We supply schools with a coding course built on peg-and-hole blocks. The next kit is a twin-rotor helicopter that children build and then program to drive on the floor. It doesn't fly.

1. Volume is 30,000 kits a year. Factory cost should stay near US$16 without cells.
2. New pieces must join the plates that schools own: 7 mm thick, holes 4.0 mm (+0.1/0) at 7 mm pitch, last hole 5 mm from the edge.
3. Eight-year-olds build it and take it apart by hand, with no tools, glue or adjustment.
4. The built model must fit a 330 × 330 mm tray with 130 mm of height, and weigh under 600 g with cells.
5. It drives at 0.3 m/s or more on hard floors and tables, and steers both ways. Its rotors turn as it drives.
6. Blade tips must stay below 1.5 m/s, because fingers will reach them.
7. It runs on ordinary alkaline cells and drives for at least three hours on a set. Cells are changed with the model left built. They can be reached only with a tool, and the fastener must not come loose from its cover.
8. A wheel held still for a minute must cause no damage or burns. EN 71-1 and EN IEC 62115 apply.
9. The child picks stored programs on the model, or steers it with our 38 kHz infrared handset. Later lessons need outlets for two more motors and six three-wire accessories.
10. We are a toy moulder with a hand-assembly bench. Our presses take moulds with two side cores at most, and nobody on the bench can set gears by eye.

The designer's answer:

## What the brief loads

The model will weigh about 500 g, or 4.9 N. Each driven wheel meets three loads:

- Rolling: 5% of 4.9 N on a 20 mm radius, halved, is 2.5 N mm.
- Rotor drag: taken as 5 N mm at most.
- Turning: a tail wheel that carries 1 N and skids at a friction of 0.5, 99.5 mm behind the axle, asks 0.5 × 99.5 / 105 = 0.47 N at each wheel, or 9.5 N mm.

That makes about 17 N mm as the hardest lasting duty. The worst case for the gears is a stalled wheel, and for the structure a lift by one wing.

Two motors at 0.15 A and 60 mA of logic draw 0.36 A.

## Wheels, rotors and cells: the layout

| Question | Option | Verdict |
|---|---|---|
| Steering | One motor and a steered wheel | Adds a steering actuator and linkage |
| | **Two motors, one per wheel** | Steers by speed difference |
| Turning the rotors | Two more motors | Four drives; works against the cost aim |
| | **From each wheel shaft, 1:1** | No extra motor |
| | From each wheel shaft, 1:2 | Tips at 2.5 m/s, over the limit |
| Right-angle gear | Bevels | Need closer axial setting than 0.2 mm of end float gives |
| | **Six-ball knob gears** | Tolerate that float |
| Cells | Four AAA | About 0.7 Ah / 0.36 A = 1.9 h, too short |
| | **Four AA** | About 1.5 Ah / 0.36 A = 4.2 h |
| Their place | One box under the tail | Moves 125 g back 80 mm, and the balance 20 mm |
| | **Two cases under the wings** | Cells sit 3.5 mm behind the axle |

The rotors stand 160 mm apart and sweep 106 mm, so they clear each other by 54 mm.

## A peg that holds and still finds its hole

Two mouldings never agree exactly in pitch. Over the motor cover's longest peg distance, 35 mm, I allow ±0.14 mm. A peg that filled its hole would jam, so the 3.85 mm shank only locates, with 0.15 mm of play. A slot splits the peg, and a pad on each cheek measures 4.1 mm across the pair. The pads spring in by 0.05 mm each and do the gripping.

I estimate 4.5 N per peg, and 2 to 7 N with the fit 0.05 mm off either way. The largest hole, 4.1 mm, would leave the smallest pads no grip. A wing enters its wall on eight pegs, so it takes about 36 N.

A wing with its case and rotor gives about 60 N mm at the root. Over the brackets' 20 mm that is a 3 N pull, shared by several pegs. Lifting the model by one wing gives 4.9 × 47 + 60 = 290 N mm the same way, or about 14 N. The four pegs on the wing's edge hold about 18 N, but only 8 N with the fit 0.05 mm off, so this has to be tested with the larger pads named in point 2 below.

A solid 5 × 11 plate would weigh 17 g and sink in the mould. The blocks are therefore cored from both faces, leaving 1.2 mm rims and rings and a 1.4 mm floor.

## Two gear units in an 80 mm body

A size 130 motor is cheap and runs at 9,000 rpm on 6 V. With 40 mm tyres, 48.6:1 would give 0.33 m/s on fresh cells but only 0.25 m/s on half-used ones, so it needs about 38:1. Two stages would need 62-tooth wheels, 31 mm across at module 0.5, too long in a row for the body. Three stages of 12:33, 10:33 and 10:42 give 38.1:1.

- Free speed: about 8,580 rpm after losses in the supply, or 225 rpm at the wheel and 0.47 m/s.
- Speed under load: with both motors sharing the cells, each stalls at 6 V / 10.7 Ω = 0.56 A, or about 59 N mm. At 7.5 N mm the wheel runs at 225 × (1 − 7.5/59) = 196 rpm, or 0.41 m/s.
- Lasting torque: 0.28 A × (3.4 mN m / 0.9 A) × 38.1 × 0.73 = 29.4 N mm. Less the motor's idle current, about 22 remains against the 17 needed. That is at 23 °C. At 40 °C the fuse holds only about 0.24 A, which leaves 18, so its temperature in long turns must be measured, and a larger fuse chosen if it gets hotter.
- Stall: 0.64 A gives 67 N mm. On the output gear's 10.5 mm pitch radius that is 6.4 N. With a 3 mm face and a form factor of 0.3, the tooth sees about 14 MPa, against a yield of about 40 MPa for damp nylon and 60 MPa for acetal.

Each unit is 43.5 mm deep with its cap, more than half the body. The left unit is the right one turned round, which sets the motors 26 mm apart fore and aft. Their caps pass with 1.4 mm between them, and one set of moulds serves both sides.

## Gears that nobody sets

The kit shaft is a 4 mm hexagon, 50 mm long. It plugs 7.8 mm into the output gear. Wheel collar, bush and knob gear then butt on each other from the wall outward, and that stack places the knob gear 11.5 mm from the rotor's axis. Sockets have 0.1 mm of play for the hexagon, and two small ribs on springing jaws grip the shaft.

Each rotor shaft runs in a 4.7 mm hole in a wing block and a second one in the tie plate below. With 0.15 mm of play over about 10 mm it leans 0.9°, or 0.8 mm at the blade. The blades' outer pegs clear the deck by 3.2 mm. In plan the tips pass the controller's corners by 16 mm.

In its bearings the rotor shaft is round, 4.55 mm across. The bushes above and below stop on the ends of this land, which leaves 0.2 mm of end play at each face. To climb it, a bush would have to open by 0.65 mm, against 0.1 mm on the hexagon. The shaft is pale, to tell it from the plain one; upside down, it leaves no room for the top bush. The tail wheel needs no bushes: its hub grips the shaft and fills the space between the hangers but for 0.2 mm at each end.

## Power, jams and plugs

Each battery case holds two AA cells linked by a 1.2 A resettable fuse, so its lead is protected too. The board joins both cases in series for 6 V. The slide switch carries only 0.1 A, so it drives a MOSFET. A diode and 330 µF keep the logic alive when both motors start.

A 0.3 A resettable fuse lies on each motor's tail, where a stall reaches it as current and as heat. The board also measures each motor's current across a 0.1 Ω resistor. It switches off a motor that takes over 0.32 A for 2 s, until the child presses a button afresh. The repeated commands of a running program or a held key don't restart it.

The board has four motor sockets, six three-pin ports, a display, a buzzer and a program button. The infrared receiver looks up through a dome on the neck. Leads are 26 AWG, clamped in the seams of their cases, and cross no moving joint.

## Pieces and how they are made

| Pieces | Material | Process | What it asks of the shape |
|---|---|---|---|
| Blocks, strips, adapters | ABS | Injection moulding | Blocks part through their edge pegs; side cores only in the curve block and L adapter |
| Wheels, bushes, knob gears | ABS | Injection moulding | Draft both ways from the middle |
| Cases, lids, door, caps | ABS | Injection moulding | Open toward the seam; door ear tapped afterwards |
| Shafts, cluster gears | Acetal | Injection moulding | Shafts lie in the parting |
| Pinion, output gear | PA6 | Injection moulding | All teeth in one mould half |
| Dome | PC | Injection moulding | Flange at the parting |
| Tyre | Rubber | Rubber moulding | 32.2 mm bore, stretched on a 33 mm rim |
| Cell contact | Brass, nickel plated | Stamping | One shape for all eight places |
| Cell spring | Spring steel, nickel plated | Coiling | Closed ends |
| Boards | FR4 | Etched and populated | Clamped between bosses |

Motors, capacitors, cells, fuses, switches, connectors, screws, inserts and gear pins are bought.

## Bench first, then the child

The bench screws the gear units shut, solders on their leads and welds the caps. It also closes the controller, receiver and battery cases.

The child pegs a gear unit inside each side wall and pushes on shaft, wheel and knob gear while the unit can still be held from behind. Then come the body, nose, deck, tail, wings, controller and neck. Leads plug in last.

For new cells, one captive screw frees a door under each case. The wing stays on.

## Check against the brief

1. **Cost: not costed.** Two motors, one gear unit for both sides and one contact shape serve it. Parts, moulding and bench time must be priced before release.
2. **Existing plates: met in size.** Pitch, hole, edge and thickness agree. **Grip in the largest holes: missed with the smallest pads.** Even these must measure over 4.1 mm, on softer cheeks. Pads of 4.2 mm, 0.05 mm off either way, would spring each cheek in by up to 0.125 mm in a 4.0 mm hole, against 0.1 mm now; a 3 mm peg whose cheeks bear that has still to be worked out. The grip is to be tested in 4.0 and 4.1 mm holes.
3. **Hand assembly: to be tested with children.** No tool is needed except at the battery doors. On a plain shaft the child would have to leave the rotor's 0.2 mm of end play by feel; the land on the rotor shaft sets it, and the tail wheel's hub sets its own. On the controller's 45 mm peg diagonal, pitch scatter can reach 0.18 mm, more than the 0.15 mm of play, so its two rear pegs have 3.7 mm shanks, which allow (0.15 + 0.30)/2 = 0.22 mm.
4. **Size: met,** 282 mm wide over the battery cases, 288 long, 111 high. **Mass: met by estimate,** about 500 g.
5. **Speed: 0.41 m/s calculated on fresh cells and 0.31 m/s on half-used ones, to be tested.** A motor gives its wheel 105 N mm per ampere and idles at 0.07 A, so it takes 7.5/105 + 0.07 = 0.14 A. On half-used cells resistance then takes 1.6 of 5 V, against 1.5 of 6 V when fresh, and leaves about 0.41 × 3.4/4.5 = 0.31 m/s. Cells are half used after about 2.1 h, so speed drops below 0.3 m/s before the third hour ends: a lower gear ratio, with its torque, current and blade-tip speed, has to be worked out. **Steering and turning rotors: met,** at the cost of a skidding tail wheel. A peg under each tail-wheel hanger passes 3.5 mm above the floor and the knob gears 3.9 mm, so thick carpet is out.
6. **Blade tips: met at the motor's nominal speed,** 53 mm at 225 rpm is 1.25 m/s. New cells at 1.6 V each make it 1.33 m/s, so the motor's purchase specification must allow at most 12% over 9,000 rpm. Blades of 67 mm would reach 1.58 m/s, so all eight have the shorter reach.
7. **Three hours: about 4 h estimated, to be tested.** Cell access by tool, captive screw and change in place: met.
8. **Held wheel and standards: to be tested.** On half-used cells, or with both wheels held, a stalled motor draws only about 0.44 to 0.56 A, below the fuse's 0.6 A trip, so the fuse alone would rely on motor heat. The board's own cut-off, at 0.32 A, catches these stalls too, and leaves room for the hardest turn, at 17/105 + 0.07 = 0.23 A. It adds a few parts, and its delay is to be tested. The open knob gears can pinch a finger with about 67/13 = 5 N; whether EN 71-1 asks for a guard, which isn't in the model, must be settled.
9. **Motor outlets: met,** two sockets are free. **Six ports, programs and handset: to be tested;** all have their places, but the ports' pins, the display, the buzzer and the infrared sensor aren't drawn.
10. **Side cores: met,** two at most. **No gear setting by eye: met.** A stop in the bench's press sets each pinion 4.9 mm from the motor's front face.

Two weak spots remain. At full lean, with every tolerance against it, a blade may pass the deck by only 0.4 to 1 mm, which needs a trial build. The sharp inside corners of the motor case, cap and wheels, the controller lid's shut-offs, and the pads of pegs on faces, which are undercut by 0.125 mm, and by 0.2 mm on the controller's rear pegs, need watching at first moulding.

The model below doesn't yet have the larger pads named in point 2. I won't release it without them.

design.py (build123d, millimetres) builds the pieces and their assembly, and ends with product, the parts list, where each made piece names the folder of its shop programs. Its other words: bodies: what moves as one, the first standing still; joins: how the copies of a body hold; joints: a tree, each at 0 in the pose drawn; couples: gears, screws, belts and cables; rolls: how it runs on the floor; cables: drawn only; order: each copy with the way it comes from, and how far; show: about six seconds of the product at work; along: threaded on before the wire is fixed; yearly: how many are made in a year; spec: the ratings, loads, sizes and flows of such a product; drives: what moves each axis; tolerances: datums, sizes and fits that matter, by piece. Part 1 of 3:

FILE: design.py
"""Twin-rotor helicopter of a peg-and-hole robot kit: two gear motors, each turning a wheel and, through knob gears, a rotor."""

import math
from functools import cache

from build123d import *


# The block system
PITCH = 7
EDGE = 5  # last hole to the edge
THICK = 7
HOLE = 4
SHAFT_HOLE = 4.8
ROTOR_HOLE = 4.7  # a rotor's two bearings are closer, and keep its blades off the deck
RING_WALL = 1.2
RIM = 1.2
WEB = 1.4  # the floor in the middle of a block
TIE = 1.6  # width of the ties from ring to ring
PEG, PEG_LENGTH = 3.85, 3  # the shank only locates; its play takes up the errors of pitch between two mouldings
# A slot parts each peg into two cheeks. A pad near the tip of each springs in by 0.05 and presses with 8 N: a peg holds 4.5 N, and 2 to 7 N with the fit 0.05 off either way
PEG_SLOT, PEG_SLOT_ROOT, PEG_GRIP, PAD_WIDTH, PAD_FROM, PAD_TO = 1, 0.1, 4.1, 1.4, 2, 2.4
PAD_BAND = 0.1
LEAD_IN = 0.3
MOUTH = 0.6  # depth of the lead-in of a block's hole
BLOCK_DRAFT, DRAFT = 0.6, 1
TRIANGLE_LEG, TRIANGLE_TIP = 38, 1.5
BARREL, BARREL_LENGTH = 4.4, 11.5
SLOPE = 45  # nose and neck
HORN_RADIUS, HORN_HOLES = 30, (13, 31.5, 45, 58.5, 77)
FRAME_WIDTH, FRAME_THICK, RECESS = 13, 3, 0.5
ADAPTER_WIDTH, ADAPTER_THICK, ADAPTER_EDGE = 11, 3.5, 4
TIE_PLATE = 4 * PITCH + 2 * ADAPTER_EDGE  # square
L_WIDTH, L_REACH, L_DROP = 10, 23, 21

# Shafts, wheels and knob gears
SHAFT_FLATS, SHAFT_ROUND, SHAFT_LENGTH = 4, 4.55, 50
LAND_LAP = 0.1  # the round land of a rotor shaft enters the lead-in of each bush by this, and stops it there
SOCKET_FLATS = 4.1  # the hexagon slides on a shaft and carries the torque
# Two ribs in each socket grip the shaft. They stand on the arms of a slit bush or on the jaws of a slotted hub, spring out by 0.05, and slide at 7 to 12 N
SOCKET_GRIP, GRIP_RIB, HUB_SLOT, JAW, JAW_RIB, RIB_RAMP = 3.9, 1, 1, 3, 1.2, 0.4
BUSH, BUSH_LENGTH, HALF_BUSH_LENGTH = 7.6, 7, 4.5
FLOAT = 0.2  # end play at each face
TYRE, WHEEL, WHEEL_WIDTH, WHEEL_WALL, WHEEL_DISH = 40, 33, 8, 1.6, 1
TYRE_STRETCH, TREADS = 0.8, 40
GUIDE_WHEEL, HANGER_X = 23, 2 * PITCH
KNOBS, KNOB, KNOB_RADIUS, KNOB_CORE, SPOKE = 6, 6.2, 13, 2.2, 3.6
KNOB_OFFSET = 11.5  # from a knob gear's plane to the axis of its mate
KNOB_HUB = 9.6  # it butts on a bush, which sets the mesh

# Cases in general
WALL, SIDE_WALL, LIP, LIP_HEIGHT, LIP_PLAY = 1.6, 2.2, 1, 1, 0.1
SCREW, SCREW_HEAD, SCREW_HEAD_HEIGHT, SHORT_SCREW, LONG_SCREW = 2.2, 4.2, 1.83, 9.5, 13  # tapping screws ST2.2
PILOT, PILOT_DEPTH, CLEAR, BOSS, WELL, WELL_DEPTH, WELL_BOSS = 1.85, 7.2, 2.4, 4.6, 4.6, 2.1, 6.6
BOARD, BOARD_SCREW_Z = 1.6, -2.9
WIRE, WIRE_CLAMP = 1.2, 1  # 26 AWG, and the gap that grips its insulation where it leaves a case

# Motor unit: z runs inward from the side wall, along the output axis
MODULE, SHIFT, BACKLASH = 0.5, 0.35, 0.1
MOTOR_TEETH, PINION_TEETH, CLUSTER_TEETH, OUTPUT_TEETH = 12, 10, 33, 42  # 38.1 to 1
WHEEL_FACE, PINION_FACE, OUTPUT_FACE = 2.5, 3.5, 3
FIRST_STAGE = MODULE * (MOTOR_TEETH + CLUSTER_TEETH) / 2
STAGE = MODULE * (PINION_TEETH + CLUSTER_TEETH) / 2
LAST_STAGE = MODULE * (PINION_TEETH + OUTPUT_TEETH) / 2
SECOND_AT, FIRST_AT, MOTOR_AT = [(LAST_STAGE, y) for y in (0, STAGE, STAGE + FIRST_STAGE)]
PINION_Z, FIRST_Z, SECOND_Z, OUTPUT_Z = 3, 3.4, 6.4, 9.4
CLUSTER_LENGTH = WHEEL_FACE + PINION_FACE
PIN, PIN_LENGTH, PIN_Z, PIN_BOSS = 2, 14, 1.2, 3.9  # ISO 2338
JOURNAL, SHOULDER, SOCKET_DEPTH, JOURNAL_JAW = 6.6, 7.6, 8, 2.5
UNIT_SIZE, UNIT_CENTRE, UNIT_CORNER = (41, 45), (7.5, 9.5), 5
CHAMBER_Z, BOSS_SPLIT = 15, 9.6
UNIT_SCREWS = [(22, -7), (-6, 24)]
UNIT_PEGS = [(i * PITCH, j * PITCH) for i, j in ((-1, 0), (-1, 2), (0, 3), (3, 3), (3, 0))]
CAN, CAN_FLATS, CAN_LENGTH, CAN_NOSE, CAN_TAIL, MOTOR_SHAFT, MOTOR_SHAFT_LENGTH = 20.1, 15.1, 25, (6.15, 1.7), (10, 2.3), 2, 9.4  # size 130 motor
MOTOR_Z, CAN_PLAY, TAG_X, TAG_LENGTH = 11.4, 0.42, 7, 3
MOTOR_BACK = MOTOR_Z + CAN_LENGTH
TOWER_Z = MOTOR_BACK + 0.1
SPIGOT, SPIGOT_HEIGHT, MOTOR_CAP_WALL, MOTOR_CAP_HEIGHT, MOTOR_LEAD_X = 1, 1.2, 1.2, 7, 5.8
MOTOR_FUSE, MOTOR_FUSE_THICK, MOTOR_FUSE_LEGS, LEG = 7.4, 3.1, 5.1, 0.5  # radial PTC
CAN_POST, CAN_POST_ANGLES, CAN_POST_LAP = 3.4, (30, 150, 210, 330), 1.5  # they centre the front of the motor

# Battery case: the origin is its centre, the cells lie along y
CASE_WIDTH, CASE_LENGTH, CASE_HEIGHT = 38, 70, 18.5
END_PANEL = 0.4  # the panel in the front end stands proud of the shell by this
CELL, CELL_LENGTH, CELL_BAY, CELL_X = 14.3, 50.3, 14.8, 7.3  # IEC LR6
CASE_BOSS_Y, CRADLE_Y, RIB = 30.8, 15, 1.2
CASE_BOSS_Z = CASE_HEIGHT / 2 - WELL_DEPTH - WALL
CASE_SCREWS, CASE_PINS = [(PITCH, -CASE_BOSS_Y), (PITCH, CASE_BOSS_Y)], [(-PITCH, -CASE_BOSS_Y)]
CASE_FLAT = (CASE_WIDTH - CASE_HEIGHT) / 2  # half the width of the flat top and bottom
DOOR_LENGTH, DOOR_BEVEL, DOOR_PLAY, HOOK_X, HOOK_WIDTH, HOOK_REACH = 53, 45, 0.15, 3.8, 3, 1.7
DOOR_SCREW_AT, EAR_WIDTH, EAR_HEIGHT, EAR_WELL = (-PITCH, 31.3), 6.8, 3.2, 1.8
DOOR_SCREW, DOOR_SCREW_LENGTH, DOOR_SCREW_THREAD, DOOR_SCREW_NECK, DOOR_SCREW_HEAD = 2, 12, 5, 1.4, (4, 1.6)  # M2
INSERT, INSERT_LENGTH = 3, 4  # M2
STRAP, STRAP_TAB, STRAP_Z = (10, 5, 1), (21, 3.9, 0.15), 2.8  # strap PTC: its body, and its length over the tabs
CASE_PEGS = [(0, k * PITCH) for k in (-1.5, -0.5, 1.5, 3.5)]
CASE_PILOT_DEPTH = 8.6
STRIP, CONTACT_WIDTH, CONTACT_HEIGHT, CONTACT_Y = 0.3, 12.8, 11, 28.2
DIMPLE, DIMPLE_HEIGHT, SOLDER_HOLE, SOLDER_EDGE = 2.2, 0.7, 1.5, 1.8
CASE_LEAD_X = CELL_X - CONTACT_WIDTH / 2 + SOLDER_EDGE
SPRING, SPRING_WIRE, SPRING_COILS, SPRING_FREE = 4.8, 0.5, 4, 8  # 4 to 7 N on cells of 49.2 to 50.5
SPRING_FITTED = 2 * (CONTACT_Y - STRIP) - DIMPLE_HEIGHT - CELL_LENGTH

# Controller: the origin is the middle of its seam, which is level with the top of the board
BOX, BOX_EDGE, BOX_BASE, BOX_LID, SKIRT = (75, 78), 3, 6, 8.5, 3.5  # the sockets' tails end 1 above the floor
BOX_CORNER = 10
MAIN_BOARD, MAIN_BOARD_CORNER = (68, 71), 6.5
BOX_SCREWS = [(-27, -29), (27, -29), (-7, 29), (28, 27)]
BOX_SHIFT = 3  # of the case behind its pegs, away from the blades
BOX_PEGS = [(x, y - BOX_SHIFT) for x in (-2 * PITCH, 2 * PITCH) for y in (-3 * PITCH, 2 * PITCH)]
REAR_PEG = 3.7  # the thinner shank of its two rear pegs takes up the errors of pitch on the 45 mm diagonal
POWER_AT, BUTTON_AT, SWITCH_AT, DISPLAY_AT, BUZZER_AT = [(-15.5, 29), (-24.5, 29)], (3, 27), (16.5, 29), (4, 15), (13, -26)
SIDE_PORTS = [(-21, 2), (-13, 2), (-5, 2), (3, 2), (13, 3)]  # y and poles: four motors and the receiver
TOP_PORTS = [(-17, y) for y in (4, 10, 16)] + [(25, y) for y in (-20, -14, -8)]
PANEL, PANEL_AT = (34, 30), (2, -7)
SIDE_SOCKET, SIDE_POLE, SIDE_PLUG_LENGTH = (7.6, 1.9, 4.8), 2, 6.85  # JST PH: depth, width less poles, height
PORT_X = -BOX[0] / 2  # the mouths are flush with the case
FINGER_GRIP = (7, 5.6)  # length and height of the grip that is moulded on a plug
POWER_SOCKET, POWER_POLE, POWER_POCKET, POWER_PLUG_HEIGHT = (7.4, 5.75, 7), 2.5, 4.7, 7.5  # JST XH
POWER_WINDOW = (18, 10)  # with room for fingernails
SOCKET_WALL, SOCKET_POCKET, PLUG_GRIP = 0.6, 4.85, 0.03
SWITCH_BODY, SWITCH_LUGS, LEVER, LEVER_TOP, SWITCH_TRAVEL = (8.6, 4.3, 4.7), 8.2, 2, 8.7, 2  # OS102011MS2Q
SLIDER_CAP, SLIDER_CAP_Z = (6, 5, 7), 5.5
TACT_BODY, PLUNGER, PLUNGER_TOP, BUTTON_TRAVEL = (6, 6, 3.5), 3.5, 7, 0.25  # PTS645
BUTTON, BUTTON_HEIGHT, BUTTON_Z = 6, 5.8, 4.2
CAP_PLAY, CAP_FLANGE, CAP_FLANGE_Z = 0.45, 1.2, 6.6  # flanges under the lid keep knob and button in

# Receiver: the origin is the middle of its seam
POD, POD_CORNER, POD_BASE, POD_LID = (26, 39), 3, 5, 8.8
POD_BOARD, POD_BOARD_Z = (20.5, 33.5), 2  # its top stands above the seam, which lifts the sensor toward the dome
POD_SCREWS = [(-6, -3), (6, -3)]
POD_PEGS = [(x, y) for x in (-PITCH, PITCH) for y in (-2 * PITCH, 2 * PITCH)]
DOME, DOME_Y, DOME_WALL, DOME_NECK = 10.4, 11, 1.2, 2.2
DOME_FLANGE, DOME_FLANGE_THICK, DOME_SKIRT = 11.6, 1.2, 9.2
LABEL, LABEL_Y = (22, 22), -6.5
POD_PADS = [(x, -13) for x in (-3.6, 0, 3.6)]

# The build: the floor is z = 0, the front wall's middle y = 0, the nose points to -y
AXLE_Z, AXLE_Y, BODY_LENGTH = TYRE / 2, 5 * PITCH, 10 * PITCH
INSIDE_X = 5 * PITCH + EDGE
OUTSIDE_X = INSIDE_X + THICK
WING_X, WING_Z = OUTSIDE_X + EDGE, AXLE_Z + 4 * PITCH  # first hole of the wing, and its middle plane
UNDER_Z, OVER_Z = WING_Z - THICK / 2, WING_Z + THICK / 2
DECK_Z = WING_Z + EDGE + THICK / 2
ROTOR_X = WING_X + 4 * PITCH
SHAFT_X = INSIDE_X - SOCKET_DEPTH
KNOB_X, ROTOR_GEAR_Z = ROTOR_X - KNOB_OFFSET, AXLE_Z + KNOB_OFFSET
WHEEL_X = KNOB_X - KNOB_HUB / 2 - BUSH_LENGTH - WHEEL_WIDTH  # its collar, a bush and the knob gear butt from the wall outward
WHEEL_COLLAR, GUIDE_COLLAR = WHEEL_X - OUTSIDE_X - FLOAT, HANGER_X - THICK / 2 - FLOAT - WHEEL_WIDTH / 2
ROTOR_Z = OVER_Z + FLOAT + BUSH_LENGTH + HALF_BUSH_LENGTH  # underside of the lower strip
ROTOR_FOOT = ROTOR_Z + 2 * FRAME_THICK + BUSH_LENGTH - SHAFT_LENGTH
ROTOR_LAND = (ROTOR_GEAR_Z + KNOB_HUB / 2 + HALF_BUSH_LENGTH - LAND_LAP - ROTOR_FOOT, OVER_Z + FLOAT + LAND_LAP - ROTOR_FOOT)  # from the foot of the shaft
CASE_AT = (WING_X + 10 * PITCH, 5.5 * PITCH, UNDER_Z - CASE_HEIGHT / 2)
TAIL_Y = BODY_LENGTH + THICK / 2 + EDGE  # first hole of the tail floor
TAIL_WHEEL_Y, TAIL_WHEEL_Z = TAIL_Y + 8 * PITCH, GUIDE_WHEEL / 2
BOX_AT = (0, TAIL_Y + 6 * PITCH + BOX_SHIFT, OVER_Z + BOX_BASE)
NECK_AT = (PITCH, TAIL_Y + 17 * PITCH, OVER_Z + EDGE)

LOW = (Align.CENTER, Align.CENTER, Align.MIN)


def cos(angle):
    return math.cos(math.radians(angle))


def sin(angle):
    return math.sin(math.radians(angle))


def row(count):
    """Places of a centred row of holes."""
    return [(k - (count - 1) / 2) * PITCH for k in range(count)]


def span(count):
    return (count - 1) * PITCH + 2 * EDGE


def level(z):
    return Plane.XY.offset(z)


@cache
def peg(shank):
    """Along z; its cheeks spring along y."""
    radius, crest, foot = shank / 2, PEG_GRIP / 2, shank / 2 - 0.025
    with BuildPart() as pads:
        with BuildSketch(Plane.XZ):
            Polygon((0, PAD_FROM - 0.6), (foot, PAD_FROM - 0.6), (crest, PAD_FROM), (crest, PAD_TO), (foot, PAD_TO + 0.3), (0, PAD_TO + 0.3), align=None)
        revolve(axis=Axis.Z)
        Box(PAD_WIDTH, 2 * PEG_GRIP, PEG_LENGTH, align=LOW, mode=Mode.INTERSECT)
    with BuildPart() as part:
        with Locations((0, 0, -0.3)):
            Cylinder(radius, PEG_LENGTH + 0.3, align=LOW)
        chamfer(part.edges().sort_by(Axis.Z)[-1], LEAD_IN)
        add(pads)
        with Locations((0, 0, PEG_SLOT_ROOT)):
            Box(2 * PEG, PEG_SLOT, PEG_LENGTH, align=LOW, mode=Mode.SUBTRACT)
    return part.part


def add_pegs(pegs, slot=(1, 0, 0), shank=PEG):
    """pegs: (root, direction). The slot of a peg on a face runs along slot; on an edge it runs along z, the way the mould opens."""
    add([Plane(root, x_dir=slot if Vector(way).Z else (0, 0, 1), z_dir=way).location * peg(shank) for root, way in pegs])


def add_post(places, diameter, z0, z1, taper=DRAFT, mode=Mode.ADD):
    """Round bosses or holes from z0 to z1, narrowing toward z1."""
    height = abs(z1 - z0)
    with Locations(*[Plane((x, y, z0), (1, 0, 0), (0, 0, z1 - z0)) for x, y in places]):
        if taper:
            Cone(diameter / 2, diameter / 2 - height * math.tan(math.radians(taper)), height, align=LOW, mode=mode)
        else:
            Cylinder(diameter / 2, height, align=LOW, mode=mode)


def add_barrel(diameter, middle, half):
    """A round hub or rim, drafted both ways from its middle."""
    for side in (1, -1):
        add_post([(0, 0)], diameter, middle, middle + side * half)


def cut_holes(places, diameter, z0, z1):
    with Locations(*[(x, y, (z0 + z1) / 2) for x, y in places]):
        Cylinder(diameter / 2, abs(z1 - z0), mode=Mode.SUBTRACT)


def cut_pilots(places, mouth, way, depth=PILOT_DEPTH):
    """Drafted blind holes for tapping screws."""
    add_post(places, PILOT, mouth, mouth + way * depth, mode=Mode.SUBTRACT)


def hexagon(flats, turns=(0,)):
    with BuildSketch() as outline:
        for turn in turns:
            RegularPolygon(flats / 2, 6, major_radius=False, rotation=turn)
    return outline.sketch


def shaft_socket(z0, z1, rib):
    """The hexagon from z0 to z1, with a rib on two opposite flats over the first length rib."""
    flat, crest = SOCKET_FLATS / 2, SOCKET_GRIP / 2
    with BuildPart() as part:
        extrude(Pos(0, 0, z0) * hexagon(SOCKET_FLATS), z1 - z0)
        with BuildSketch(Plane.YZ):
            Polygon((crest, z0 - 1), (flat + 0.1, z0 - 1), (flat + 0.1, z0 + rib + 2 * RIB_RAMP), (crest, z0 + rib), align=None)
            mirror(about=Plane.YZ)
        extrude(amount=GRIP_RIB / 2, both=True, mode=Mode.SUBTRACT)
    return part.part


def cut_shaft_socket(z0, z1, mouths, jaw=None):
    """A socket with a lead-in at each mouth (z, inward). A slot from z0 leaves two jaws of length jaw; without one, the hub is slit along one side."""
    add(shaft_socket(z0, z1, JAW_RIB if jaw else z1 - z0), mode=Mode.SUBTRACT)
    for z, way in mouths:
        with Locations(Plane((0, 0, z), z_dir=(0, 0, way))):
            Cone(SHAFT_HOLE / 2, SHAFT_HOLE / 2 - 0.5, 0.5, align=LOW, mode=Mode.SUBTRACT)
    with Locations((0 if jaw else BUSH / 2, 0, z0)):
        Box(BUSH + 1 if jaw else BUSH, HUB_SLOT, jaw or z1 - z0, align=LOW, mode=Mode.SUBTRACT)


# Blocks


@cache
def block_hole(diameter):
    """A hole through a block, with a lead-in at each mouth."""
    radius, half = diameter / 2, THICK / 2
    with BuildPart() as part:
        with BuildSketch(Plane.XZ):
            Polygon((0, -half), (radius + LEAD_IN / 2, -half), (radius, MOUTH - half), (radius, half - MOUTH), (radius + LEAD_IN / 2, half), (0, half), align=None)
        revolve(axis=Axis.Z)
    return part.part


def block(outline, holes, pegs, wide=(), ties=(), solid=None, draft=BLOCK_DRAFT, bore=SHAFT_HOLE):
    """A kit block: a rim, a floor in the middle, a ring round each hole, ties (centre, angle, length) between them, and pegs on the edges."""
    with BuildSketch() as pockets:
        add(outline)
        offset(amount=-RIM, kind=Kind.INTERSECTION)
        for places, diameter in ((holes, HOLE), (wide, SHAFT_HOLE)):
            if places:
                with Locations(*places):
                    Circle(diameter / 2 + RING_WALL, mode=Mode.SUBTRACT)
        for centre, angle, length in ties:
            with Locations(centre):
                Rectangle(length, TIE, rotation=angle, mode=Mode.SUBTRACT)
        if solid:
            add(solid, mode=Mode.SUBTRACT)
    mouths = [Pos(0, 0, -THICK / 2) * face for face in pockets.faces() if face.area > 2.5]
    with BuildPart() as cores:
        extrude(mouths, (THICK - WEB) / 2, dir=(0, 0, 1), taper=DRAFT)
        mirror(about=Plane.XY)
    with BuildPart() as part:
        extrude(outline, THICK / 2, both=True, taper=draft)
        add(cores, mode=Mode.SUBTRACT)
        add([Pos(place) * block_hole(diameter) for places, diameter in ((holes, HOLE), (wide, bore)) for place in places], mode=Mode.SUBTRACT)
        if pegs:
            add_pegs(pegs)
    return part.part


def plate(columns, rows, wide=(), bore=SHAFT_HOLE):
    """A rectangular block. The pegs of opposite edges are staggered, so that neighbours nest."""
    xs, ys, length, width = row(columns), row(rows), span(columns), span(rows)
    with BuildSketch() as outline:
        Rectangle(length, width)
    pegs = [((x, side * width / 2, 0), (0, side, 0)) for side, some in ((1, xs[::2]), (-1, xs[1::2])) for x in some]
    pegs += [((end * length / 2, y, 0), (end, 0, 0)) for end, some in ((1, ys[::2]), (-1, ys[1::2] or ys)) for y in some]
    ties = [((x, 0), 90, width) for x in xs] + [((0, y), 0, length) for y in ys]
    wide = [(xs[i], ys[j]) for i, j in wide]
    return block(outline.sketch, [(x, y) for x in xs for y in ys if (x, y) not in wide], pegs, wide, ties, bore=bore)


def make_block_5x11():
    return plate(11, 5, wide=[(5, 0), (5, 4)])


def make_block_3x11():
    return plate(11, 3)


def make_block_1x11():
    return plate(11, 1)


def make_block_5x5():
    return plate(5, 5)


def make_block_3x5():
    return plate(5, 3, wide=[(4, 0), (0, 1)], bore=ROTOR_HOLE)


def make_block_1x5():
    return plate(5, 1)


def make_triangle():
    """The origin is the right angle."""
    tip, middle, places = TRIANGLE_LEG - TRIANGLE_TIP, TRIANGLE_LEG / 2, [EDGE + k * PITCH for k in range(5)]
    with BuildSketch() as outline:
        Polygon((0, 0), (tip, 0), (tip, TRIANGLE_TIP), (TRIANGLE_TIP, tip), (0, tip), align=None)
    with BuildSketch() as half_rings:
        with Locations(*zip(places, places[::-1])):
            Circle(HOLE / 2 + RING_WALL)
    pegs = [((x, 0, 0), (0, -1, 0)) for x in places[::2]] + [((0, y, 0), (-1, 0, 0)) for y in places[1::2]]
    pegs += [((middle + s * cos(45), middle - s * sin(45), 0), (1, 1, 0)) for s in row(5)[::2]]
    ties = [(centre, angle, TRIANGLE_LEG) for p in places for centre, angle in (((p, middle), 90), ((middle, p), 0))]
    holes = [(x, y) for i, x in enumerate(places) for y in places[: 4 - i]]
    return block(outline.sketch, holes, pegs, ties=ties, solid=half_rings.sketch)


def make_gun_bar():
    length = span(5)
    with BuildSketch() as outline:
        Rectangle(length, span(1))
    pegs = [((x, EDGE, 0), (0, 1, 0)) for x in row(5)[::2]] + [((-length / 2, 0, 0), (-1, 0, 0))]
    ties = [((x, 0), 90, span(1)) for x in row(5)] + [((0, 0), 0, length)]
    with BuildPart() as part:
        add(block(outline.sketch, [(x, 0) for x in row(5)], pegs, ties=ties))
        with Locations(Plane.YZ.offset(length / 2 - 0.3)):
            Cylinder(BARREL / 2, BARREL_LENGTH + 0.3, align=LOW)
        chamfer(part.edges().sort_by(Axis.X)[-1], LEAD_IN)
    return part.part


def make_angle_block():
    """The origin is the hole in the bend; the short leg runs to -x, the long one up the slope."""
    along, across = Vector(cos(SLOPE), sin(SLOPE)), Vector(-sin(SLOPE), cos(SLOPE))
    foot, top, mitre = -2 * PITCH - EDGE, along * (5 * PITCH + EDGE), EDGE * math.tan(math.radians(SLOPE / 2))
    with BuildSketch() as outline:
        Polygon((foot, -EDGE), (mitre, -EDGE), top - across * EDGE, top + across * EDGE, (-mitre, EDGE), (foot, EDGE), align=None)
    level_holes, sloped_holes = [Vector(-k * PITCH, 0) for k in (1, 2)], [along * k * PITCH for k in range(1, 6)]
    pegs = [((-k * PITCH, -EDGE, 0), (0, -1, 0)) for k in (0, 2)] + [(p + across * EDGE, across) for p in sloped_holes[::2]]
    ties = [(p, 90, span(1)) for p in level_holes] + [(p, SLOPE + 90, span(1)) for p in sloped_holes]
    ties += [((foot / 2, 0), 0, -foot), (top / 2, SLOPE, top.length), ((0, 0), 90 + SLOPE / 2, span(1) + 1)]
    return block(outline.sketch, [(0, 0), *[(p.X, p.Y) for p in level_holes + sloped_holes]], pegs, ties=ties)


def make_curve_block():
    """A quarter circle from the origin, heading +x, with a socket in each end."""
    centre, depth = Vector(0, HORN_RADIUS), PEG_LENGTH + 0.2
    holes = [centre + Vector(sin(a), -cos(a)) * HORN_RADIUS for a in HORN_HOLES]
    with BuildSketch() as outline:
        with Locations(centre):
            Circle(HORN_RADIUS + EDGE)
            Circle(HORN_RADIUS - EDGE, mode=Mode.SUBTRACT)
            Rectangle(2 * HORN_RADIUS, 2 * HORN_RADIUS, align=(Align.MIN, Align.MAX), mode=Mode.INTERSECT)
    with BuildSketch() as ends:
        with Locations((0, 0), (HORN_RADIUS, HORN_RADIUS)):
            Rectangle(2 * (depth + EDGE / 2), 2 * (depth + EDGE / 2))
    ties = [(p, a + 90, span(1)) for p, a in zip(holes, HORN_HOLES)] + [(holes[2], HORN_HOLES[2], 2 * PITCH)]
    with BuildPart() as part:
        add(block(outline.sketch, [(p.X, p.Y) for p in holes], [], ties=ties, solid=ends.sketch, draft=DRAFT))
        with Locations(Plane.YZ, Plane((HORN_RADIUS, HORN_RADIUS, 0), z_dir=(0, 1, 0))):
            Cylinder(HOLE / 2, 2 * depth, mode=Mode.SUBTRACT)
    return part.part


def recess(length, width, places):
    """The sunk face of a strip, between its rim and its rings."""
    with BuildSketch() as sunk:
        RectangleRounded(length - 2 * RIM, width - 2 * RIM, 0.6)
        with Locations(*places):
            Circle(HOLE / 2 + RING_WALL, mode=Mode.SUBTRACT)
    return sunk.sketch


def frame(count, keyed=False):
    """A flat strip. A keyed one has a double hexagon in the middle, which slides on a shaft every 30 degrees; bushes hold it there."""
    places = [(x, 0) for x in row(count)]
    with BuildPart() as part:
        with BuildSketch():
            RectangleRounded(span(count), FRAME_WIDTH, 1.5)
        extrude(amount=FRAME_THICK / 2, both=True)
        for z in (FRAME_THICK / 2 - RECESS, -FRAME_THICK / 2):
            extrude(Pos(0, 0, z) * recess(span(count), FRAME_WIDTH, places), RECESS, mode=Mode.SUBTRACT)
        cut_holes([p for p in places if p[0] or not keyed], HOLE, -FRAME_THICK, FRAME_THICK)
        if keyed:
            extrude(hexagon(SOCKET_FLATS, (0, 30)), FRAME_THICK, both=True, mode=Mode.SUBTRACT)
    return part.part


def make_frame_5():
    return frame(5)


def make_frame_11():
    return frame(11, keyed=True)


def adapter(length, width, pegs, holes, wide=()):
    """A plate on z = 0 with holes, and pegs under blind holes."""
    lead_in = math.degrees(math.atan(LEAD_IN / 2 / MOUTH))
    with BuildPart() as part:
        with BuildSketch():
            RectangleRounded(length, width, 1.5)
        extrude(amount=ADAPTER_THICK, taper=DRAFT)
        extrude(Pos(0, 0, ADAPTER_THICK - RECESS) * recess(length, width, [*pegs, *holes, *wide]), RECESS, mode=Mode.SUBTRACT)
        add_pegs([((x, y, 0), (0, 0, -1)) for x, y in pegs], slot=(0, 1, 0))
        cut_holes(pegs, HOLE, RING_WALL, ADAPTER_THICK)
        cut_holes(holes, HOLE, 0, ADAPTER_THICK)
        add_post([*pegs, *holes], HOLE + LEAD_IN, ADAPTER_THICK, ADAPTER_THICK - MOUTH, lead_in, Mode.SUBTRACT)
        if wide:
            add_post(wide, SHAFT_HOLE + 2 * RING_WALL, ADAPTER_THICK - RECESS, ADAPTER_THICK, taper=0)
            cut_holes(wide, ROTOR_HOLE, 0, ADAPTER_THICK)
            for z, way in ((0, 1), (ADAPTER_THICK, -1)):
                add_post(wide, ROTOR_HOLE + 2 * LEAD_IN, z, z + way * LEAD_IN, 45, Mode.SUBTRACT)
    return part.part


def strip_adapter(count):
    """A peg under every second hole; the cheeks spring along the strip, and take up an error of pitch."""
    places = [(x, 0) for x in row(count)]
    return adapter((count - 1) * PITCH + 2 * ADAPTER_EDGE, ADAPTER_WIDTH, places[::2], places[1::2])


def make_adapter_5():
    return strip_adapter(5)


def make_tie_plate():
    """It ties the three blocks of a wing from below, and its middle hole is the rotor's second bearing."""
    places = [(x, y) for x in row(5) for y in row(5) if x or y]
    pegs = [(x, y) for x, y in places if x in row(5)[::2] and y in row(5)[::2]]
    return adapter(TIE_PLATE, TIE_PLATE, pegs, [p for p in places if p not in pegs], [(0, 0)])


def make_l_adapter():
    """The origin is the outer corner: one leg runs along +x under the wing, the other along -y down the wall."""
    leg, first = ADAPTER_THICK, THICK / 2
    with BuildPart() as part:
        with BuildSketch() as outline:
            Polygon((0, 0), (0, -L_DROP), (leg, -L_DROP), (leg, -leg), (L_REACH, -leg), (L_REACH, 0), align=None)
            fillet(outline.vertices().sort_by_distance((leg, -leg, 0))[0], 1)
        extrude(amount=L_WIDTH / 2, both=True, taper=BLOCK_DRAFT)
        add_pegs([((EDGE + k * PITCH, 0, 0), (0, 1, 0)) for k in (0, 2)] + [((0, -first - k * PITCH, 0), (-1, 0, 0)) for k in (0, 2)])
        with Locations(Plane((EDGE + PITCH, 0, 0), z_dir=(0, 1, 0)), Plane((0, -first - PITCH, 0), z_dir=(1, 0, 0))):
            Cylinder(HOLE / 2, 2 * leg + 1, mode=Mode.SUBTRACT)
    return part.part


# Running gear


def make_shaft():
    """Along z from 0; the corners of the hexagon are rounded to run in a shaft hole."""
    with BuildPart() as part:
        Cylinder(SHAFT_ROUND / 2, SHAFT_LENGTH, align=LOW)
        chamfer(part.edges().filter_by(GeomType.CIRCLE), 0.6)
        extrude(hexagon(SHAFT_FLATS), SHAFT_LENGTH, mode=Mode.INTERSECT)
    return part.part


def make_rotor_shaft():
    """A shaft with a round land in the rotor's two bearings; the bushes stop on its ends, which sets the end play."""
    with BuildPart() as flats:
        extrude(hexagon(SHAFT_FLATS), SHAFT_LENGTH)
        add_post([(0, 0)], SHAFT_ROUND + 1, *ROTOR_LAND, taper=0)
    with BuildPart() as part:
        Cylinder(SHAFT_ROUND / 2, SHAFT_LENGTH, align=LOW)
        chamfer(part.edges().filter_by(GeomType.CIRCLE), 0.6)
        add(flats, mode=Mode.INTERSECT)
    return part.part


def bush(length):
    with BuildPart() as part:
        add_barrel(BUSH, length / 2, length / 2)
        ends = part.edges().filter_by(GeomType.CIRCLE).sort_by(Axis.Z)
        chamfer([ends[0], ends[-1]], 0.3)
        cut_shaft_socket(0, length, [(0, 1), (length, -1)])
    return part.part


def make_bush():
    return bush(BUSH_LENGTH)


def make_half_bush():
    return bush(HALF_BUSH_LENGTH)


def wheel(diameter, inner, outer=0, holes=()):
    """Rim, hub and a web near the outer face (+z). The hub stands out by inner and outer, up to the blocks beside it; beyond its socket it is cored out."""
    half = WHEEL_WIDTH / 2
    web, places = half - WHEEL_DISH - WHEEL_WALL, [(diameter / 4 * cos(a), diameter / 4 * sin(a)) for a in holes]
    with BuildPart() as part:
        add_barrel(diameter, 0, half)
        add_post([(0, 0)], diameter - 2 * WHEEL_WALL, half, half - WHEEL_DISH, mode=Mode.SUBTRACT)
        add_post([(0, 0)], diameter - 2 * WHEEL_WALL, -half, web, DRAFT, Mode.SUBTRACT)
        add_post([(0, 0)], BUSH + 0.2, web, half + outer)
        add_post([(0, 0)], BUSH + 0.2, web, -half - inner)
        if holes:
            add_post(places, HOLE + 2 * RING_WALL, web, half - RECESS, taper=0)
            cut_holes(places, HOLE, -half, half)
        cut_shaft_socket(-half - inner, half - inner, [(-half - inner, 1), (half - inner, -1)], JAW)
        add_post([(0, 0)], SHAFT_HOLE + 0.3, half + outer, half - inner, BLOCK_DRAFT, Mode.SUBTRACT)
    return part.part


def make_wheel():
    return wheel(WHEEL, WHEEL_COLLAR, holes=range(0, 360, 90))


def make_guide_wheel():
    return wheel(GUIDE_WHEEL, GUIDE_COLLAR, GUIDE_COLLAR)


def make_tyre():
    with BuildPart() as part:
        Cylinder(TYRE / 2, WHEEL_WIDTH)
        fillet(part.edges().filter_by(GeomType.CIRCLE), 1)
        Cylinder((WHEEL - TYRE_STRETCH) / 2, WHEEL_WIDTH, mode=Mode.SUBTRACT)
        with PolarLocations(TYRE / 2, TREADS, start_angle=180 / TREADS):
            Box(0.8, 1, WHEEL_WIDTH, mode=Mode.SUBTRACT)
    return part.part


def make_knob_gear():
    """Six cored balls on spokes: two such gears mesh at a right angle."""
    half = KNOB_HUB / 2
    with BuildPart() as part:
        add_barrel(BUSH, 0, half)
        with PolarLocations(KNOB_RADIUS / 2, KNOBS):
            Cylinder(SPOKE / 2, KNOB_RADIUS - 2, rotation=(0, 90, 0))
        with PolarLocations(KNOB_RADIUS, KNOBS):
            Sphere(KNOB / 2)
            Cylinder(KNOB_CORE / 2, KNOB + 1, mode=Mode.SUBTRACT)
        cut_shaft_socket(-half, half, [(-half, 1), (half, -1)], JAW - 0.1)
    return part.part


# Motor unit


def gear(teeth, shift):
    """An involute outline, 20 degrees, with a tooth on +x."""
    pitch = MODULE * teeth / 2
    base, root, tip = pitch * cos(20), pitch - MODULE * (1.25 - shift), pitch + MODULE * (min(1 + shift, 1.25))
    involute = lambda r: math.degrees(math.tan(a := math.acos(min(base / r, 1))) - a)
    half = math.degrees((MODULE * (math.pi / 2 + 2 * shift * math.tan(math.radians(20))) - BACKLASH / 2) / (2 * pitch))
    flank = [(r, half + involute(pitch) - involute(r)) for r in (max(base, root), (max(base, root) + tip) / 2, tip)]
    at = lambda r, a: (r * cos(a), r * sin(a))
    with BuildSketch() as outline:
        with BuildLine():
            for k in range(teeth):
                a, step, foot = 360 * k / teeth, 360 / teeth, flank[0][1]
                for side in (-1, 1):
                    ThreePointArc(*[at(r, a + side * h) for r, h in flank])
                    if base > root:
                        Line(at(root, a + side * foot), at(base, a + side * foot))
                Line(at(tip, a - flank[2][1]), at(tip, a + flank[2][1]))
                Line(at(root, a + foot), at(root, a + step - foot))
        make_face()
    return outline.sketch


def make_pinion():
    with BuildPart() as part:
        extrude(gear(MOTOR_TEETH, SHIFT), PINION_FACE)
        cut_holes([(0, 0)], MOTOR_SHAFT - 0.08, 0, PINION_FACE)
    return part.part


def make_cluster_gear():
    with BuildPart() as part:
        extrude(gear(CLUSTER_TEETH, -SHIFT), WHEEL_FACE)
        extrude(gear(PINION_TEETH, SHIFT), CLUSTER_LENGTH)
        cut_holes([(0, 0)], PIN + 0.1, 0, CLUSTER_LENGTH)
    return part.part


def make_output_gear():
    """Drawn where it sits in the unit: a journal in each half of the case, and a blind socket for the shaft. The slotted journal tapers by what the shaft spreads it."""
    end = CHAMBER_Z + WALL - FLOAT
    with BuildPart() as part:
        extrude(Pos(0, 0, OUTPUT_Z) * gear(OUTPUT_TEETH, -SHIFT), OUTPUT_FACE)
        add_post([(0, 0)], SHOULDER, OUTPUT_Z, FIRST_Z)
        add_post([(0, 0)], SHOULDER, OUTPUT_Z + OUTPUT_FACE, CHAMBER_Z - WALL + FLOAT)
        add_post([(0, 0)], JOURNAL, FIRST_Z, FLOAT)
        add_post([(0, 0)], JOURNAL, OUTPUT_Z, end, taper=0)
        cut_shaft_socket(FLOAT, SOCKET_DEPTH, [(FLOAT, 1)], JOURNAL_JAW)
        add_post([(0, 0)], HOLE, end, SOCKET_DEPTH + WALL, mode=Mode.SUBTRACT)
    return part.part


def can_outline(grow=0):
    with BuildSketch() as outline:
        Circle(CAN / 2 + grow)
        Rectangle(2 * CAN, CAN_FLATS + 2 * grow, mode=Mode.INTERSECT)
    return outline.sketch


def make_motor_can():
    """The fixed part of a size 130 motor: the front face is z = 0, the shaft points to -z."""
    with BuildPart() as part:
        extrude(can_outline(), CAN_LENGTH)
        add_post([(0, 0)], CAN_NOSE[0], 0, -CAN_NOSE[1], taper=0)
        add_post([(0, 0)], CAN_TAIL[0], CAN_LENGTH, CAN_LENGTH + CAN_TAIL[1], taper=0)
        with Locations((-TAG_X, 0, CAN_LENGTH), (TAG_X, 0, CAN_LENGTH)):
            Box(0.6, 2, TAG_LENGTH, align=LOW)
        cut_holes([(0, 0)], 13.4, 1, 19)
        cut_holes([(0, 0)], 6, 19, 24)
        cut_holes([(0, 0)], MOTOR_SHAFT + 0.06, -CAN_NOSE[1], CAN_LENGTH + 1.2)
    return part.part


def make_motor_armature():
    """The moving part: shaft, three-pole stack and commutator."""
    with BuildPart() as part:
        add_post([(0, 0)], 12.6, 4, 16, taper=0)
        with PolarLocations(6.3, 3):
            Box(4, 1.4, CAN_LENGTH * 2, mode=Mode.SUBTRACT)
        add_post([(0, 0)], 4, 1.1, 23.9, taper=0)
        add_post([(0, 0)], MOTOR_SHAFT, -MOTOR_SHAFT_LENGTH, CAN_LENGTH + 1, taper=0)  # its knurl is left off
    return part.part


def make_capacitor():
    """Axial, with its leads bent down to the motor's tags."""
    reach, lead = 5.2, 0.5
    with BuildPart() as part:
        Cylinder(1, 4, rotation=(0, 90, 0))
        Cylinder(lead / 2, 2 * TAG_X, rotation=(0, 90, 0))
        with Locations((-TAG_X, lead - reach / 2 - lead / 2, 0), (TAG_X, lead - reach / 2 - lead / 2, 0)):
            Box(lead + 0.1, reach + lead, lead + 0.1)
    return part.part


def make_motor_fuse():
    """A disc that lies on the motor's tail at z = 0. One leg is bent down to a tag, the other to the red wire."""
    middle, side = MOTOR_FUSE_THICK / 2, MOTOR_FUSE_LEGS / 2
    low = TOWER_Z + SPIGOT_HEIGHT + WIRE / 2 - MOTOR_BACK - CAN_TAIL[1]
    with BuildPart() as part:
        Cylinder(MOTOR_FUSE / 2, MOTOR_FUSE_THICK, align=LOW)
        fillet(part.edges().filter_by(GeomType.CIRCLE), 1)
        for x, y in ((TAG_X - 0.3 - LEG / 2, side), (MOTOR_LEAD_X, -side)):
            with Locations((0, y, middle)):
                Box(x + LEG / 2, LEG, LEG, align=(Align.MIN, Align.CENTER, Align.CENTER))
            with Locations((x, y, low - LEG / 2)):
                Box(LEG, LEG, middle - low + LEG, align=LOW)
        with Locations((TAG_X - 0.3 - LEG / 2, side, low)):
            Box(LEG, side + 0.5, LEG, align=(Align.CENTER, Align.MAX, Align.CENTER))
    return part.part


def unit_outline(inset):
    with BuildSketch() as outline:
        with Locations(UNIT_CENTRE):
            RectangleRounded(UNIT_SIZE[0] - 2 * inset, UNIT_SIZE[1] - 2 * inset, UNIT_CORNER - inset)
    return outline.sketch


def motor_case_room():
    with BuildPart() as part:
        extrude(Pos(0, 0, WALL) * unit_outline(WALL), CHAMBER_Z - WALL, taper=DRAFT)
        extrude(Pos(*MOTOR_AT, CHAMBER_Z) * can_outline(CAN_PLAY), TOWER_Z - CHAMBER_Z, taper=DRAFT)
    return part.part


def make_motor_case():
    """The gear chamber, and the tower that holds the motor. A ledge bears on the motor's back and leaves its tags free; it is also the spigot of the cap."""
    back = CHAMBER_Z + WALL
    with BuildPart() as part:
        extrude(Pos(0, 0, WALL) * unit_outline(0), back - WALL, taper=DRAFT)
        extrude(Pos(*MOTOR_AT, back) * can_outline(CAN_PLAY + WALL), TOWER_Z - back, taper=DRAFT)
        add(motor_case_room(), mode=Mode.SUBTRACT)
        extrude(Pos(*MOTOR_AT, TOWER_Z) * can_outline(SPIGOT), SPIGOT_HEIGHT)
        extrude(Pos(*MOTOR_AT, TOWER_Z) * can_outline(-SPIGOT), SPIGOT_HEIGHT, mode=Mode.SUBTRACT)
        add_post([(0, 0)], JOURNAL + 2 * WALL, CHAMBER_Z, CHAMBER_Z - WALL + 2 * FLOAT)
        cut_holes([(0, 0)], JOURNAL + 0.2, 0, back)
        for place, z in ((FIRST_AT, FIRST_Z), (SECOND_AT, SECOND_Z)):
            add_post([place], PIN_BOSS + 0.2, CHAMBER_Z, z + CLUSTER_LENGTH + FLOAT)
            cut_holes([place], PIN + 0.05, 0, PIN_Z + PIN_LENGTH + 0.1)
        add_post(UNIT_SCREWS, BOSS + 0.2, CHAMBER_Z, BOSS_SPLIT)
        add_post(UNIT_SCREWS, CLEAR + 0.25, BOSS_SPLIT, back, mode=Mode.SUBTRACT)
    return part.part


def motor_cap_room():
    """The inside of the cap, and a notch in its rim for each wire."""
    with BuildPart() as part:
        extrude(can_outline(SPIGOT + 0.05), MOTOR_CAP_HEIGHT - MOTOR_CAP_WALL, taper=DRAFT)
        with Locations(*[(x, -CAN_FLATS / 2 - SPIGOT - MOTOR_CAP_WALL / 2, 0) for x in (-MOTOR_LEAD_X, MOTOR_LEAD_X)]):
            Box(WIRE + 0.1, 2 * MOTOR_CAP_WALL, SPIGOT_HEIGHT + WIRE + 0.1, align=LOW)
    return part.part


def make_motor_cap():
    """It closes the tower once the ready-made lead is soldered on; two ribs clamp the wires on the spigot."""
    wall = -CAN_FLATS / 2 - SPIGOT
    with BuildPart() as part:
        extrude(can_outline(SPIGOT + 0.05 + MOTOR_CAP_WALL), MOTOR_CAP_HEIGHT, taper=DRAFT)
        add(motor_cap_room(), mode=Mode.SUBTRACT)
        for x in (-MOTOR_LEAD_X, MOTOR_LEAD_X):
            add_rib((x - WIRE / 2, x + WIRE / 2), (wall - 0.1, wall + 1.5), MOTOR_CAP_HEIGHT - MOTOR_CAP_WALL / 2, SPIGOT_HEIGHT + WIRE_CLAMP)
    return part.part


def make_motor_cover():
    """It pegs into the side wall and carries the gear pins; the motor stands on two posts, between four more."""
    narrowed = lambda z: CAN_POST - 2 * (z - WALL) * math.tan(math.radians(DRAFT))
    reach, lap = (CAN + narrowed(MOTOR_Z)) / 2 + 0.01, MOTOR_Z + CAN_POST_LAP
    round_can = [(MOTOR_AT[0] + reach * cos(a), MOTOR_AT[1] + reach * sin(a)) for a in CAN_POST_ANGLES]
    with BuildPart() as part:
        extrude(unit_outline(0), WALL)
        extrude(unit_outline(WALL + LIP_PLAY), WALL + LIP_HEIGHT)
        extrude(Pos(0, 0, WALL) * unit_outline(WALL + LIP_PLAY + LIP), LIP_HEIGHT, mode=Mode.SUBTRACT)
        add_pegs([((x, y, 0), (0, 0, -1)) for x, y in UNIT_PEGS])
        add_post([(0, 0)], JOURNAL + 2 * WALL, WALL, FIRST_Z - FLOAT)
        cut_holes([(0, 0)], JOURNAL + 0.2, 0, FIRST_Z)
        for place, z in ((FIRST_AT, FIRST_Z), (SECOND_AT, SECOND_Z)):
            add_post([place], PIN_BOSS, WALL, z - FLOAT)
            cut_holes([place], PIN - 0.03, PIN_Z, z)
        add_post([(MOTOR_AT[0] + x, MOTOR_AT[1] + 1) for x in (-6, 6)], 3, WALL, MOTOR_Z)
        add_post(round_can, CAN_POST, WALL, lap)
        add_post(round_can, narrowed(lap), lap, lap + 1.2, taper=25)
        add_post(UNIT_SCREWS, BOSS, WALL, BOSS_SPLIT)
        cut_pilots(UNIT_SCREWS, BOSS_SPLIT, -1)
    return part.part


def make_gear_pin():
    with BuildPart() as part:
        Cylinder(PIN / 2, PIN_LENGTH, align=LOW)
        chamfer(part.edges().filter_by(GeomType.CIRCLE), 0.2)
    return part.part


def make_screw(length):
    with BuildPart() as part:
        with BuildSketch(Plane.XZ):
            Polygon((0, -length), (0.2, -length), (SCREW / 2, 1.76 - length), (SCREW / 2, 0), (SCREW_HEAD / 2, 0), (SCREW_HEAD / 2, 1.06), (1.4, SCREW_HEAD_HEIGHT), (0, SCREW_HEAD_HEIGHT), align=None)
        revolve(axis=Axis.Z)
        with Locations((0, 0, SCREW_HEAD_HEIGHT)):
            for turn in (0, 90):
                Box(2, 0.5, 2, rotation=(0, 0, turn), mode=Mode.SUBTRACT)
    return part.part


def make_door_screw():
    """Captive: behind its thread the shank is necked."""
    radius, neck, head, high = DOOR_SCREW / 2, DOOR_SCREW_NECK / 2, DOOR_SCREW_HEAD[0] / 2, DOOR_SCREW_HEAD[1]
    tip, thread = -DOOR_SCREW_LENGTH, DOOR_SCREW_THREAD - DOOR_SCREW_LENGTH
    with BuildPart() as part:
        with BuildSketch(Plane.XZ):
            Polygon((0, tip), (radius - 0.25, tip), (radius, tip + 0.25), (radius, thread), (neck, thread), (neck, 0), (head, 0), (head, 0.7), (1.2, high), (0, high), align=None)
        revolve(axis=Axis.Z)
        with Locations((0, 0, high)):
            for turn in (0, 90):
                Box(2, 0.5, 2, rotation=(0, 0, turn), mode=Mode.SUBTRACT)
    return part.part


def make_insert():
    with BuildPart() as part:
        add_post([(0, 0)], INSERT, 0, -INSERT_LENGTH, taper=0)
        cut_holes([(0, 0)], DOOR_SCREW, 0, -INSERT_LENGTH)
    return part.part


# Battery case


def case_half(side, inset=0):
    """Half of the flattened tube, above (1) or below (-1) the seam, with draft on its ends."""
    with BuildPart() as part:
        with BuildSketch(Plane.XZ):
            SlotOverall(CASE_WIDTH - 2 * inset, CASE_HEIGHT - 2 * inset)
        extrude(amount=CASE_LENGTH, both=True)
        with BuildSketch():
            Rectangle(2 * CASE_WIDTH, CASE_LENGTH - 2 * inset)
        extrude(amount=side * CASE_HEIGHT, taper=DRAFT, mode=Mode.INTERSECT)
        if not inset:
            chamfer([e for e in part.edges() if abs(e.center().Y) > CASE_LENGTH / 3 and abs(e.center().Z) > 1], 0.6)
    return part.part


def add_rib(xs, ys, z0, z1):
    """A drafted rib whose root, at z0, spans xs and ys."""
    (x0, x1), (y0, y1) = sorted(xs), sorted(ys)
    root = Face.make_rect(x1 - x0, y1 - y0, Plane(((x0 + x1) / 2, (y0 + y1) / 2, z0), (1, 0, 0), (0, 0, 1)))
    extrude(root, abs(z1 - z0), dir=(0, 0, math.copysign(1, z1 - z0)), taper=BLOCK_DRAFT)


def add_wells(places, outside, inward):
    """Sunk seats for screw heads, from the outer face at z = outside."""
    seat = outside + inward * WELL_DEPTH
    add_post(places, WELL_BOSS, outside + inward * WALL / 2, seat + inward * WALL, taper=0)
    cut_holes(places, WELL, outside, seat)
    cut_holes(places, CLEAR, outside, seat + inward * (WALL + 1))


def lead_notch():
    """A notch for each wire, which it clamps on the tray's rim."""
    with BuildPart() as part:
        with Locations(*[(x, CASE_LENGTH / 2 - WALL / 2, 0) for x in (-CASE_LEAD_X, CASE_LEAD_X)]):
            Box(WIRE + 0.2, 2 * WALL, WIRE_CLAMP, align=LOW)
    return part.part


def end_panel(inset, proud, depth):
    """The flattened oval in the front end, from proud outside the shell to depth inside it, drafted both ways from the seam."""
    with BuildPart() as part:
        with BuildSketch(Plane.XZ):
            SlotOverall(CASE_WIDTH - 2 * inset, CASE_HEIGHT - 2 * inset)
        extrude(amount=CASE_LENGTH)
        with BuildSketch():
            with Locations((0, (depth - proud - CASE_LENGTH) / 2)):
                Rectangle(2 * CASE_WIDTH, depth + proud)
        extrude(amount=CASE_HEIGHT / 2, both=True, taper=DRAFT, mode=Mode.INTERSECT)
    return part.part

def doorway(play=0):
    """The opening in the tray's bottom. Its long edges are square to the shell, so the door seats on them."""
    x = CASE_FLAT - play / cos(DOOR_BEVEL)
    low = x + CASE_HEIGHT * math.tan(math.radians(DOOR_BEVEL))
    with BuildPart() as part:
        with BuildSketch(Plane.XZ):
            Polygon((-x, 0), (-low, -CASE_HEIGHT), (low, -CASE_HEIGHT), (x, 0), align=None)
        extrude(amount=DOOR_LENGTH / 2 - play, both=True)
    return part.part


def door_ear(grow=0):
    """The tab of the door that carries its screw; grown, it is the recess in the tray."""
    x, half = DOOR_SCREW_AT[0], EAR_WIDTH / 2 + grow
    with BuildPart() as part:
        add_rib((x - half, x + half), (DOOR_LENGTH / 2 - 0.4, CASE_LENGTH / 2 - 0.7 + 10 * grow), -CASE_HEIGHT / 2, EAR_HEIGHT - CASE_HEIGHT / 2)
    return part.part


def make_battery_tray():
    """The lower half, screwed to the lid for good. At each end, staggered ribs hold two contact plates; between them is the doorway."""
    floor, foot, roof = WALL / 2 - CASE_HEIGHT / 2, -CONTACT_HEIGHT / 2, EAR_HEIGHT + RIB - CASE_HEIGHT / 2
    root, (door_x, door_y) = floor + 1.15, DOOR_SCREW_AT
    edge, inner, front = CELL_X + CONTACT_WIDTH / 2 + 0.05, CELL_X - CONTACT_WIDTH / 2 - 0.05, CONTACT_Y - STRIP - 0.02
    with BuildPart() as part:
        add(case_half(-1))
        add(case_half(-1, WALL), mode=Mode.SUBTRACT)
        add(end_panel(WALL, WALL, 2 * WALL), mode=Mode.SUBTRACT)
        add(doorway(), mode=Mode.SUBTRACT)
        add_post(CASE_SCREWS + CASE_PINS, BOSS + 0.2, floor, CASE_BOSS_Z)
        add_post([DOOR_SCREW_AT], BOSS + 0.6, floor, 0)
        add_rib((door_x - EAR_WIDTH / 2 - RIB, door_x + EAR_WIDTH / 2 + RIB), (CONTACT_Y, CASE_LENGTH / 2 - WALL / 2), floor, roof)
        add_rib((PITCH - BOSS / 2 + 0.5, PITCH + BOSS / 2 - 0.5), (CASE_BOSS_Y, CASE_LENGTH / 2 - WALL / 2), floor, 0)
        for x, y, top in ((PITCH, CONTACT_Y, CASE_BOSS_Z), (door_x, CONTACT_Y, 0), *[(x, -CONTACT_Y - STRAP_TAB[2], CASE_BOSS_Z) for x in (PITCH, -PITCH)]):
            add_rib((x - 0.8, x + 0.8), (y, math.copysign(CASE_BOSS_Y, y)), floor, top)
        for sy, end in ((1, CASE_LENGTH / 2 - WALL / 2), (-1, CASE_BOSS_Y)):
            for sx in (1, -1):
                add_rib((sx * edge, sx * (edge + RIB + 0.1)), (sy * (front - RIB), sy * end), root, 0)
                add_rib((sx * (edge - 1.2), sx * (edge + RIB + 0.1)), (sy * (front - RIB), sy * front), root, 0)
                add_rib((sx * (edge - 1.2), sx * (edge + 0.5)), (sy * (front - 0.5), sy * (CONTACT_Y + RIB)), root, foot)
            add_rib((-inner, inner), (sy * (front - RIB), sy * end), floor, 0)
            add_rib((-inner - 1.2, inner + 1.2), (sy * (front - RIB), sy * front), floor, 0)
            add_rib((-inner - 1.2, inner + 1.2), (sy * (front - 0.5), sy * (CONTACT_Y + RIB)), floor, foot)
        add(door_ear(DOOR_PLAY), mode=Mode.SUBTRACT)
        add_post([DOOR_SCREW_AT], CLEAR + 0.3, 0, floor, mode=Mode.SUBTRACT)
        cut_pilots(CASE_SCREWS + CASE_PINS, CASE_BOSS_Z, -1, CASE_PILOT_DEPTH)
    return part.part


def make_battery_door(hole=DOOR_SCREW):
    """It cradles the cells. Two hooks go over the tray's front edge, inside; the ear is tapped, so that its necked screw stays with it when undone."""
    bottom, edge = -CASE_HEIGHT / 2, CELL_X + CONTACT_WIDTH / 2
    with BuildPart() as part:
        add(case_half(-1))
        add(case_half(-1, WALL), mode=Mode.SUBTRACT)
        add(doorway(DOOR_PLAY), mode=Mode.INTERSECT)
        for y in (-CRADLE_Y, CRADLE_Y):
            add_rib((-edge, edge), (y - RIB / 2, y + RIB / 2), bottom + WALL - 0.2, bottom + 5)
        for x in (-HOOK_X, HOOK_X):
            with BuildSketch(Plane.YZ.offset(x)):
                with Locations((DOOR_PLAY - DOOR_LENGTH / 2, bottom + WALL)):
                    Polygon((0, -0.2), (2, -0.2), (2, RIB), (-HOOK_REACH, RIB), (-HOOK_REACH, 0.35), (-HOOK_REACH + 0.5, 0.05), (0, 0.05), align=None)
            extrude(amount=HOOK_WIDTH / 2, both=True)
        with Locations((-CELL_X, 0, 0), (CELL_X, 0, 0)):
            Cylinder(CELL_BAY / 2, CELL_LENGTH + 2, rotation=(90, 0, 0), mode=Mode.SUBTRACT)
        add(door_ear())
        cut_holes([DOOR_SCREW_AT], WELL - 0.2, bottom, bottom + EAR_WELL)
        cut_holes([DOOR_SCREW_AT], hole, bottom, 0)
    return part.part


def make_battery_lid():
    """Two screws hold the tray; the end panel and a pin locate it. The ribs keep cells and contacts down, and a brass insert takes the door's screw."""
    top = CASE_HEIGHT / 2
    with BuildPart() as part:
        add(case_half(1))
        add(case_half(1, WALL), mode=Mode.SUBTRACT)
        add(end_panel(WALL + LIP_PLAY, END_PANEL, WALL - 0.1))
        for sy in (1, -1):
            add_rib((-CELL_X - 3, CELL_X + 3), (sy * CRADLE_Y - RIB / 2, sy * CRADLE_Y + RIB / 2), top - WALL / 2, CELL_BAY / 2)
            for x in (-PITCH, PITCH):
                add_rib((x - 0.8, x + 0.8), (sy * (CONTACT_Y - 1.5), sy * CASE_BOSS_Y), top - WALL / 2, CONTACT_HEIGHT / 2 + 0.05)
        add_post(CASE_PINS, BOSS + 1.2, top - WALL / 2, CASE_BOSS_Z, taper=0)
        add_post(CASE_PINS, PILOT - 0.2, CASE_BOSS_Z, CASE_BOSS_Z - 2.5, taper=0)
        add_post([DOOR_SCREW_AT], 2 * INSERT + 0.2, top - WALL / 2, 0)
        cut_holes([DOOR_SCREW_AT], INSERT, 0, INSERT_LENGTH + 1)
        add_post([DOOR_SCREW_AT], INSERT - 0.2, 0, top - WALL, mode=Mode.SUBTRACT)
        add_wells(CASE_SCREWS, top, -1)
        add(lead_notch(), mode=Mode.SUBTRACT)
        add_pegs([((x, y, top), (0, 0, 1)) for x, y in CASE_PEGS])
    return part.part


def make_end_contact():
    """A plate on z = 0 with holes to solder a lead in, and a dimple, which meets a cell's pip or centres its spring."""
    with BuildPart() as part:
        with BuildSketch():
            RectangleRounded(CONTACT_WIDTH, CONTACT_HEIGHT, 0.8)
            with Locations(*[(k * (CONTACT_WIDTH / 2 - SOLDER_EDGE), CONTACT_HEIGHT / 2 - SOLDER_EDGE) for k in (1, -1)]):
                Circle(SOLDER_HOLE / 2, mode=Mode.SUBTRACT)
        extrude(amount=STRIP)
        for z, mode in ((STRIP, Mode.ADD), (0, Mode.SUBTRACT)):
            add_post([(0, 0)], DIMPLE + 2 * DIMPLE_HEIGHT, z, z + DIMPLE_HEIGHT, 45, mode)
    return part.part


def make_cell_fuse():
    """Its tabs, on z = 0, are soldered to the backs of the two front plates: it is the link between the cells."""
    with BuildPart() as part:
        Box(*STRAP_TAB, align=LOW)
        with Locations((0, 0, STRAP_TAB[2] / 2)):
            Box(*STRAP, align=LOW)
    return part.part


def make_cell_spring():
    with BuildPart() as part:
        Cylinder(SPRING / 2, SPRING_FITTED, align=LOW)
        cut_holes([(0, 0)], SPRING - 2 * SPRING_WIRE, 0, SPRING_FITTED)
    return part.part


def make_cell():
    with BuildPart() as part:
        Cylinder(CELL / 2, CELL_LENGTH - 1.2, align=LOW)
        chamfer(part.edges().filter_by(GeomType.CIRCLE), 0.4)
        Cylinder(2.55, CELL_LENGTH, align=LOW)
    return part.part


# Controller and receiver


def rounded(size, corner, inset=0):
    with BuildSketch() as outline:
        RectangleRounded(size[0] - 2 * inset, size[1] - 2 * inset, corner - inset)
    return outline.sketch
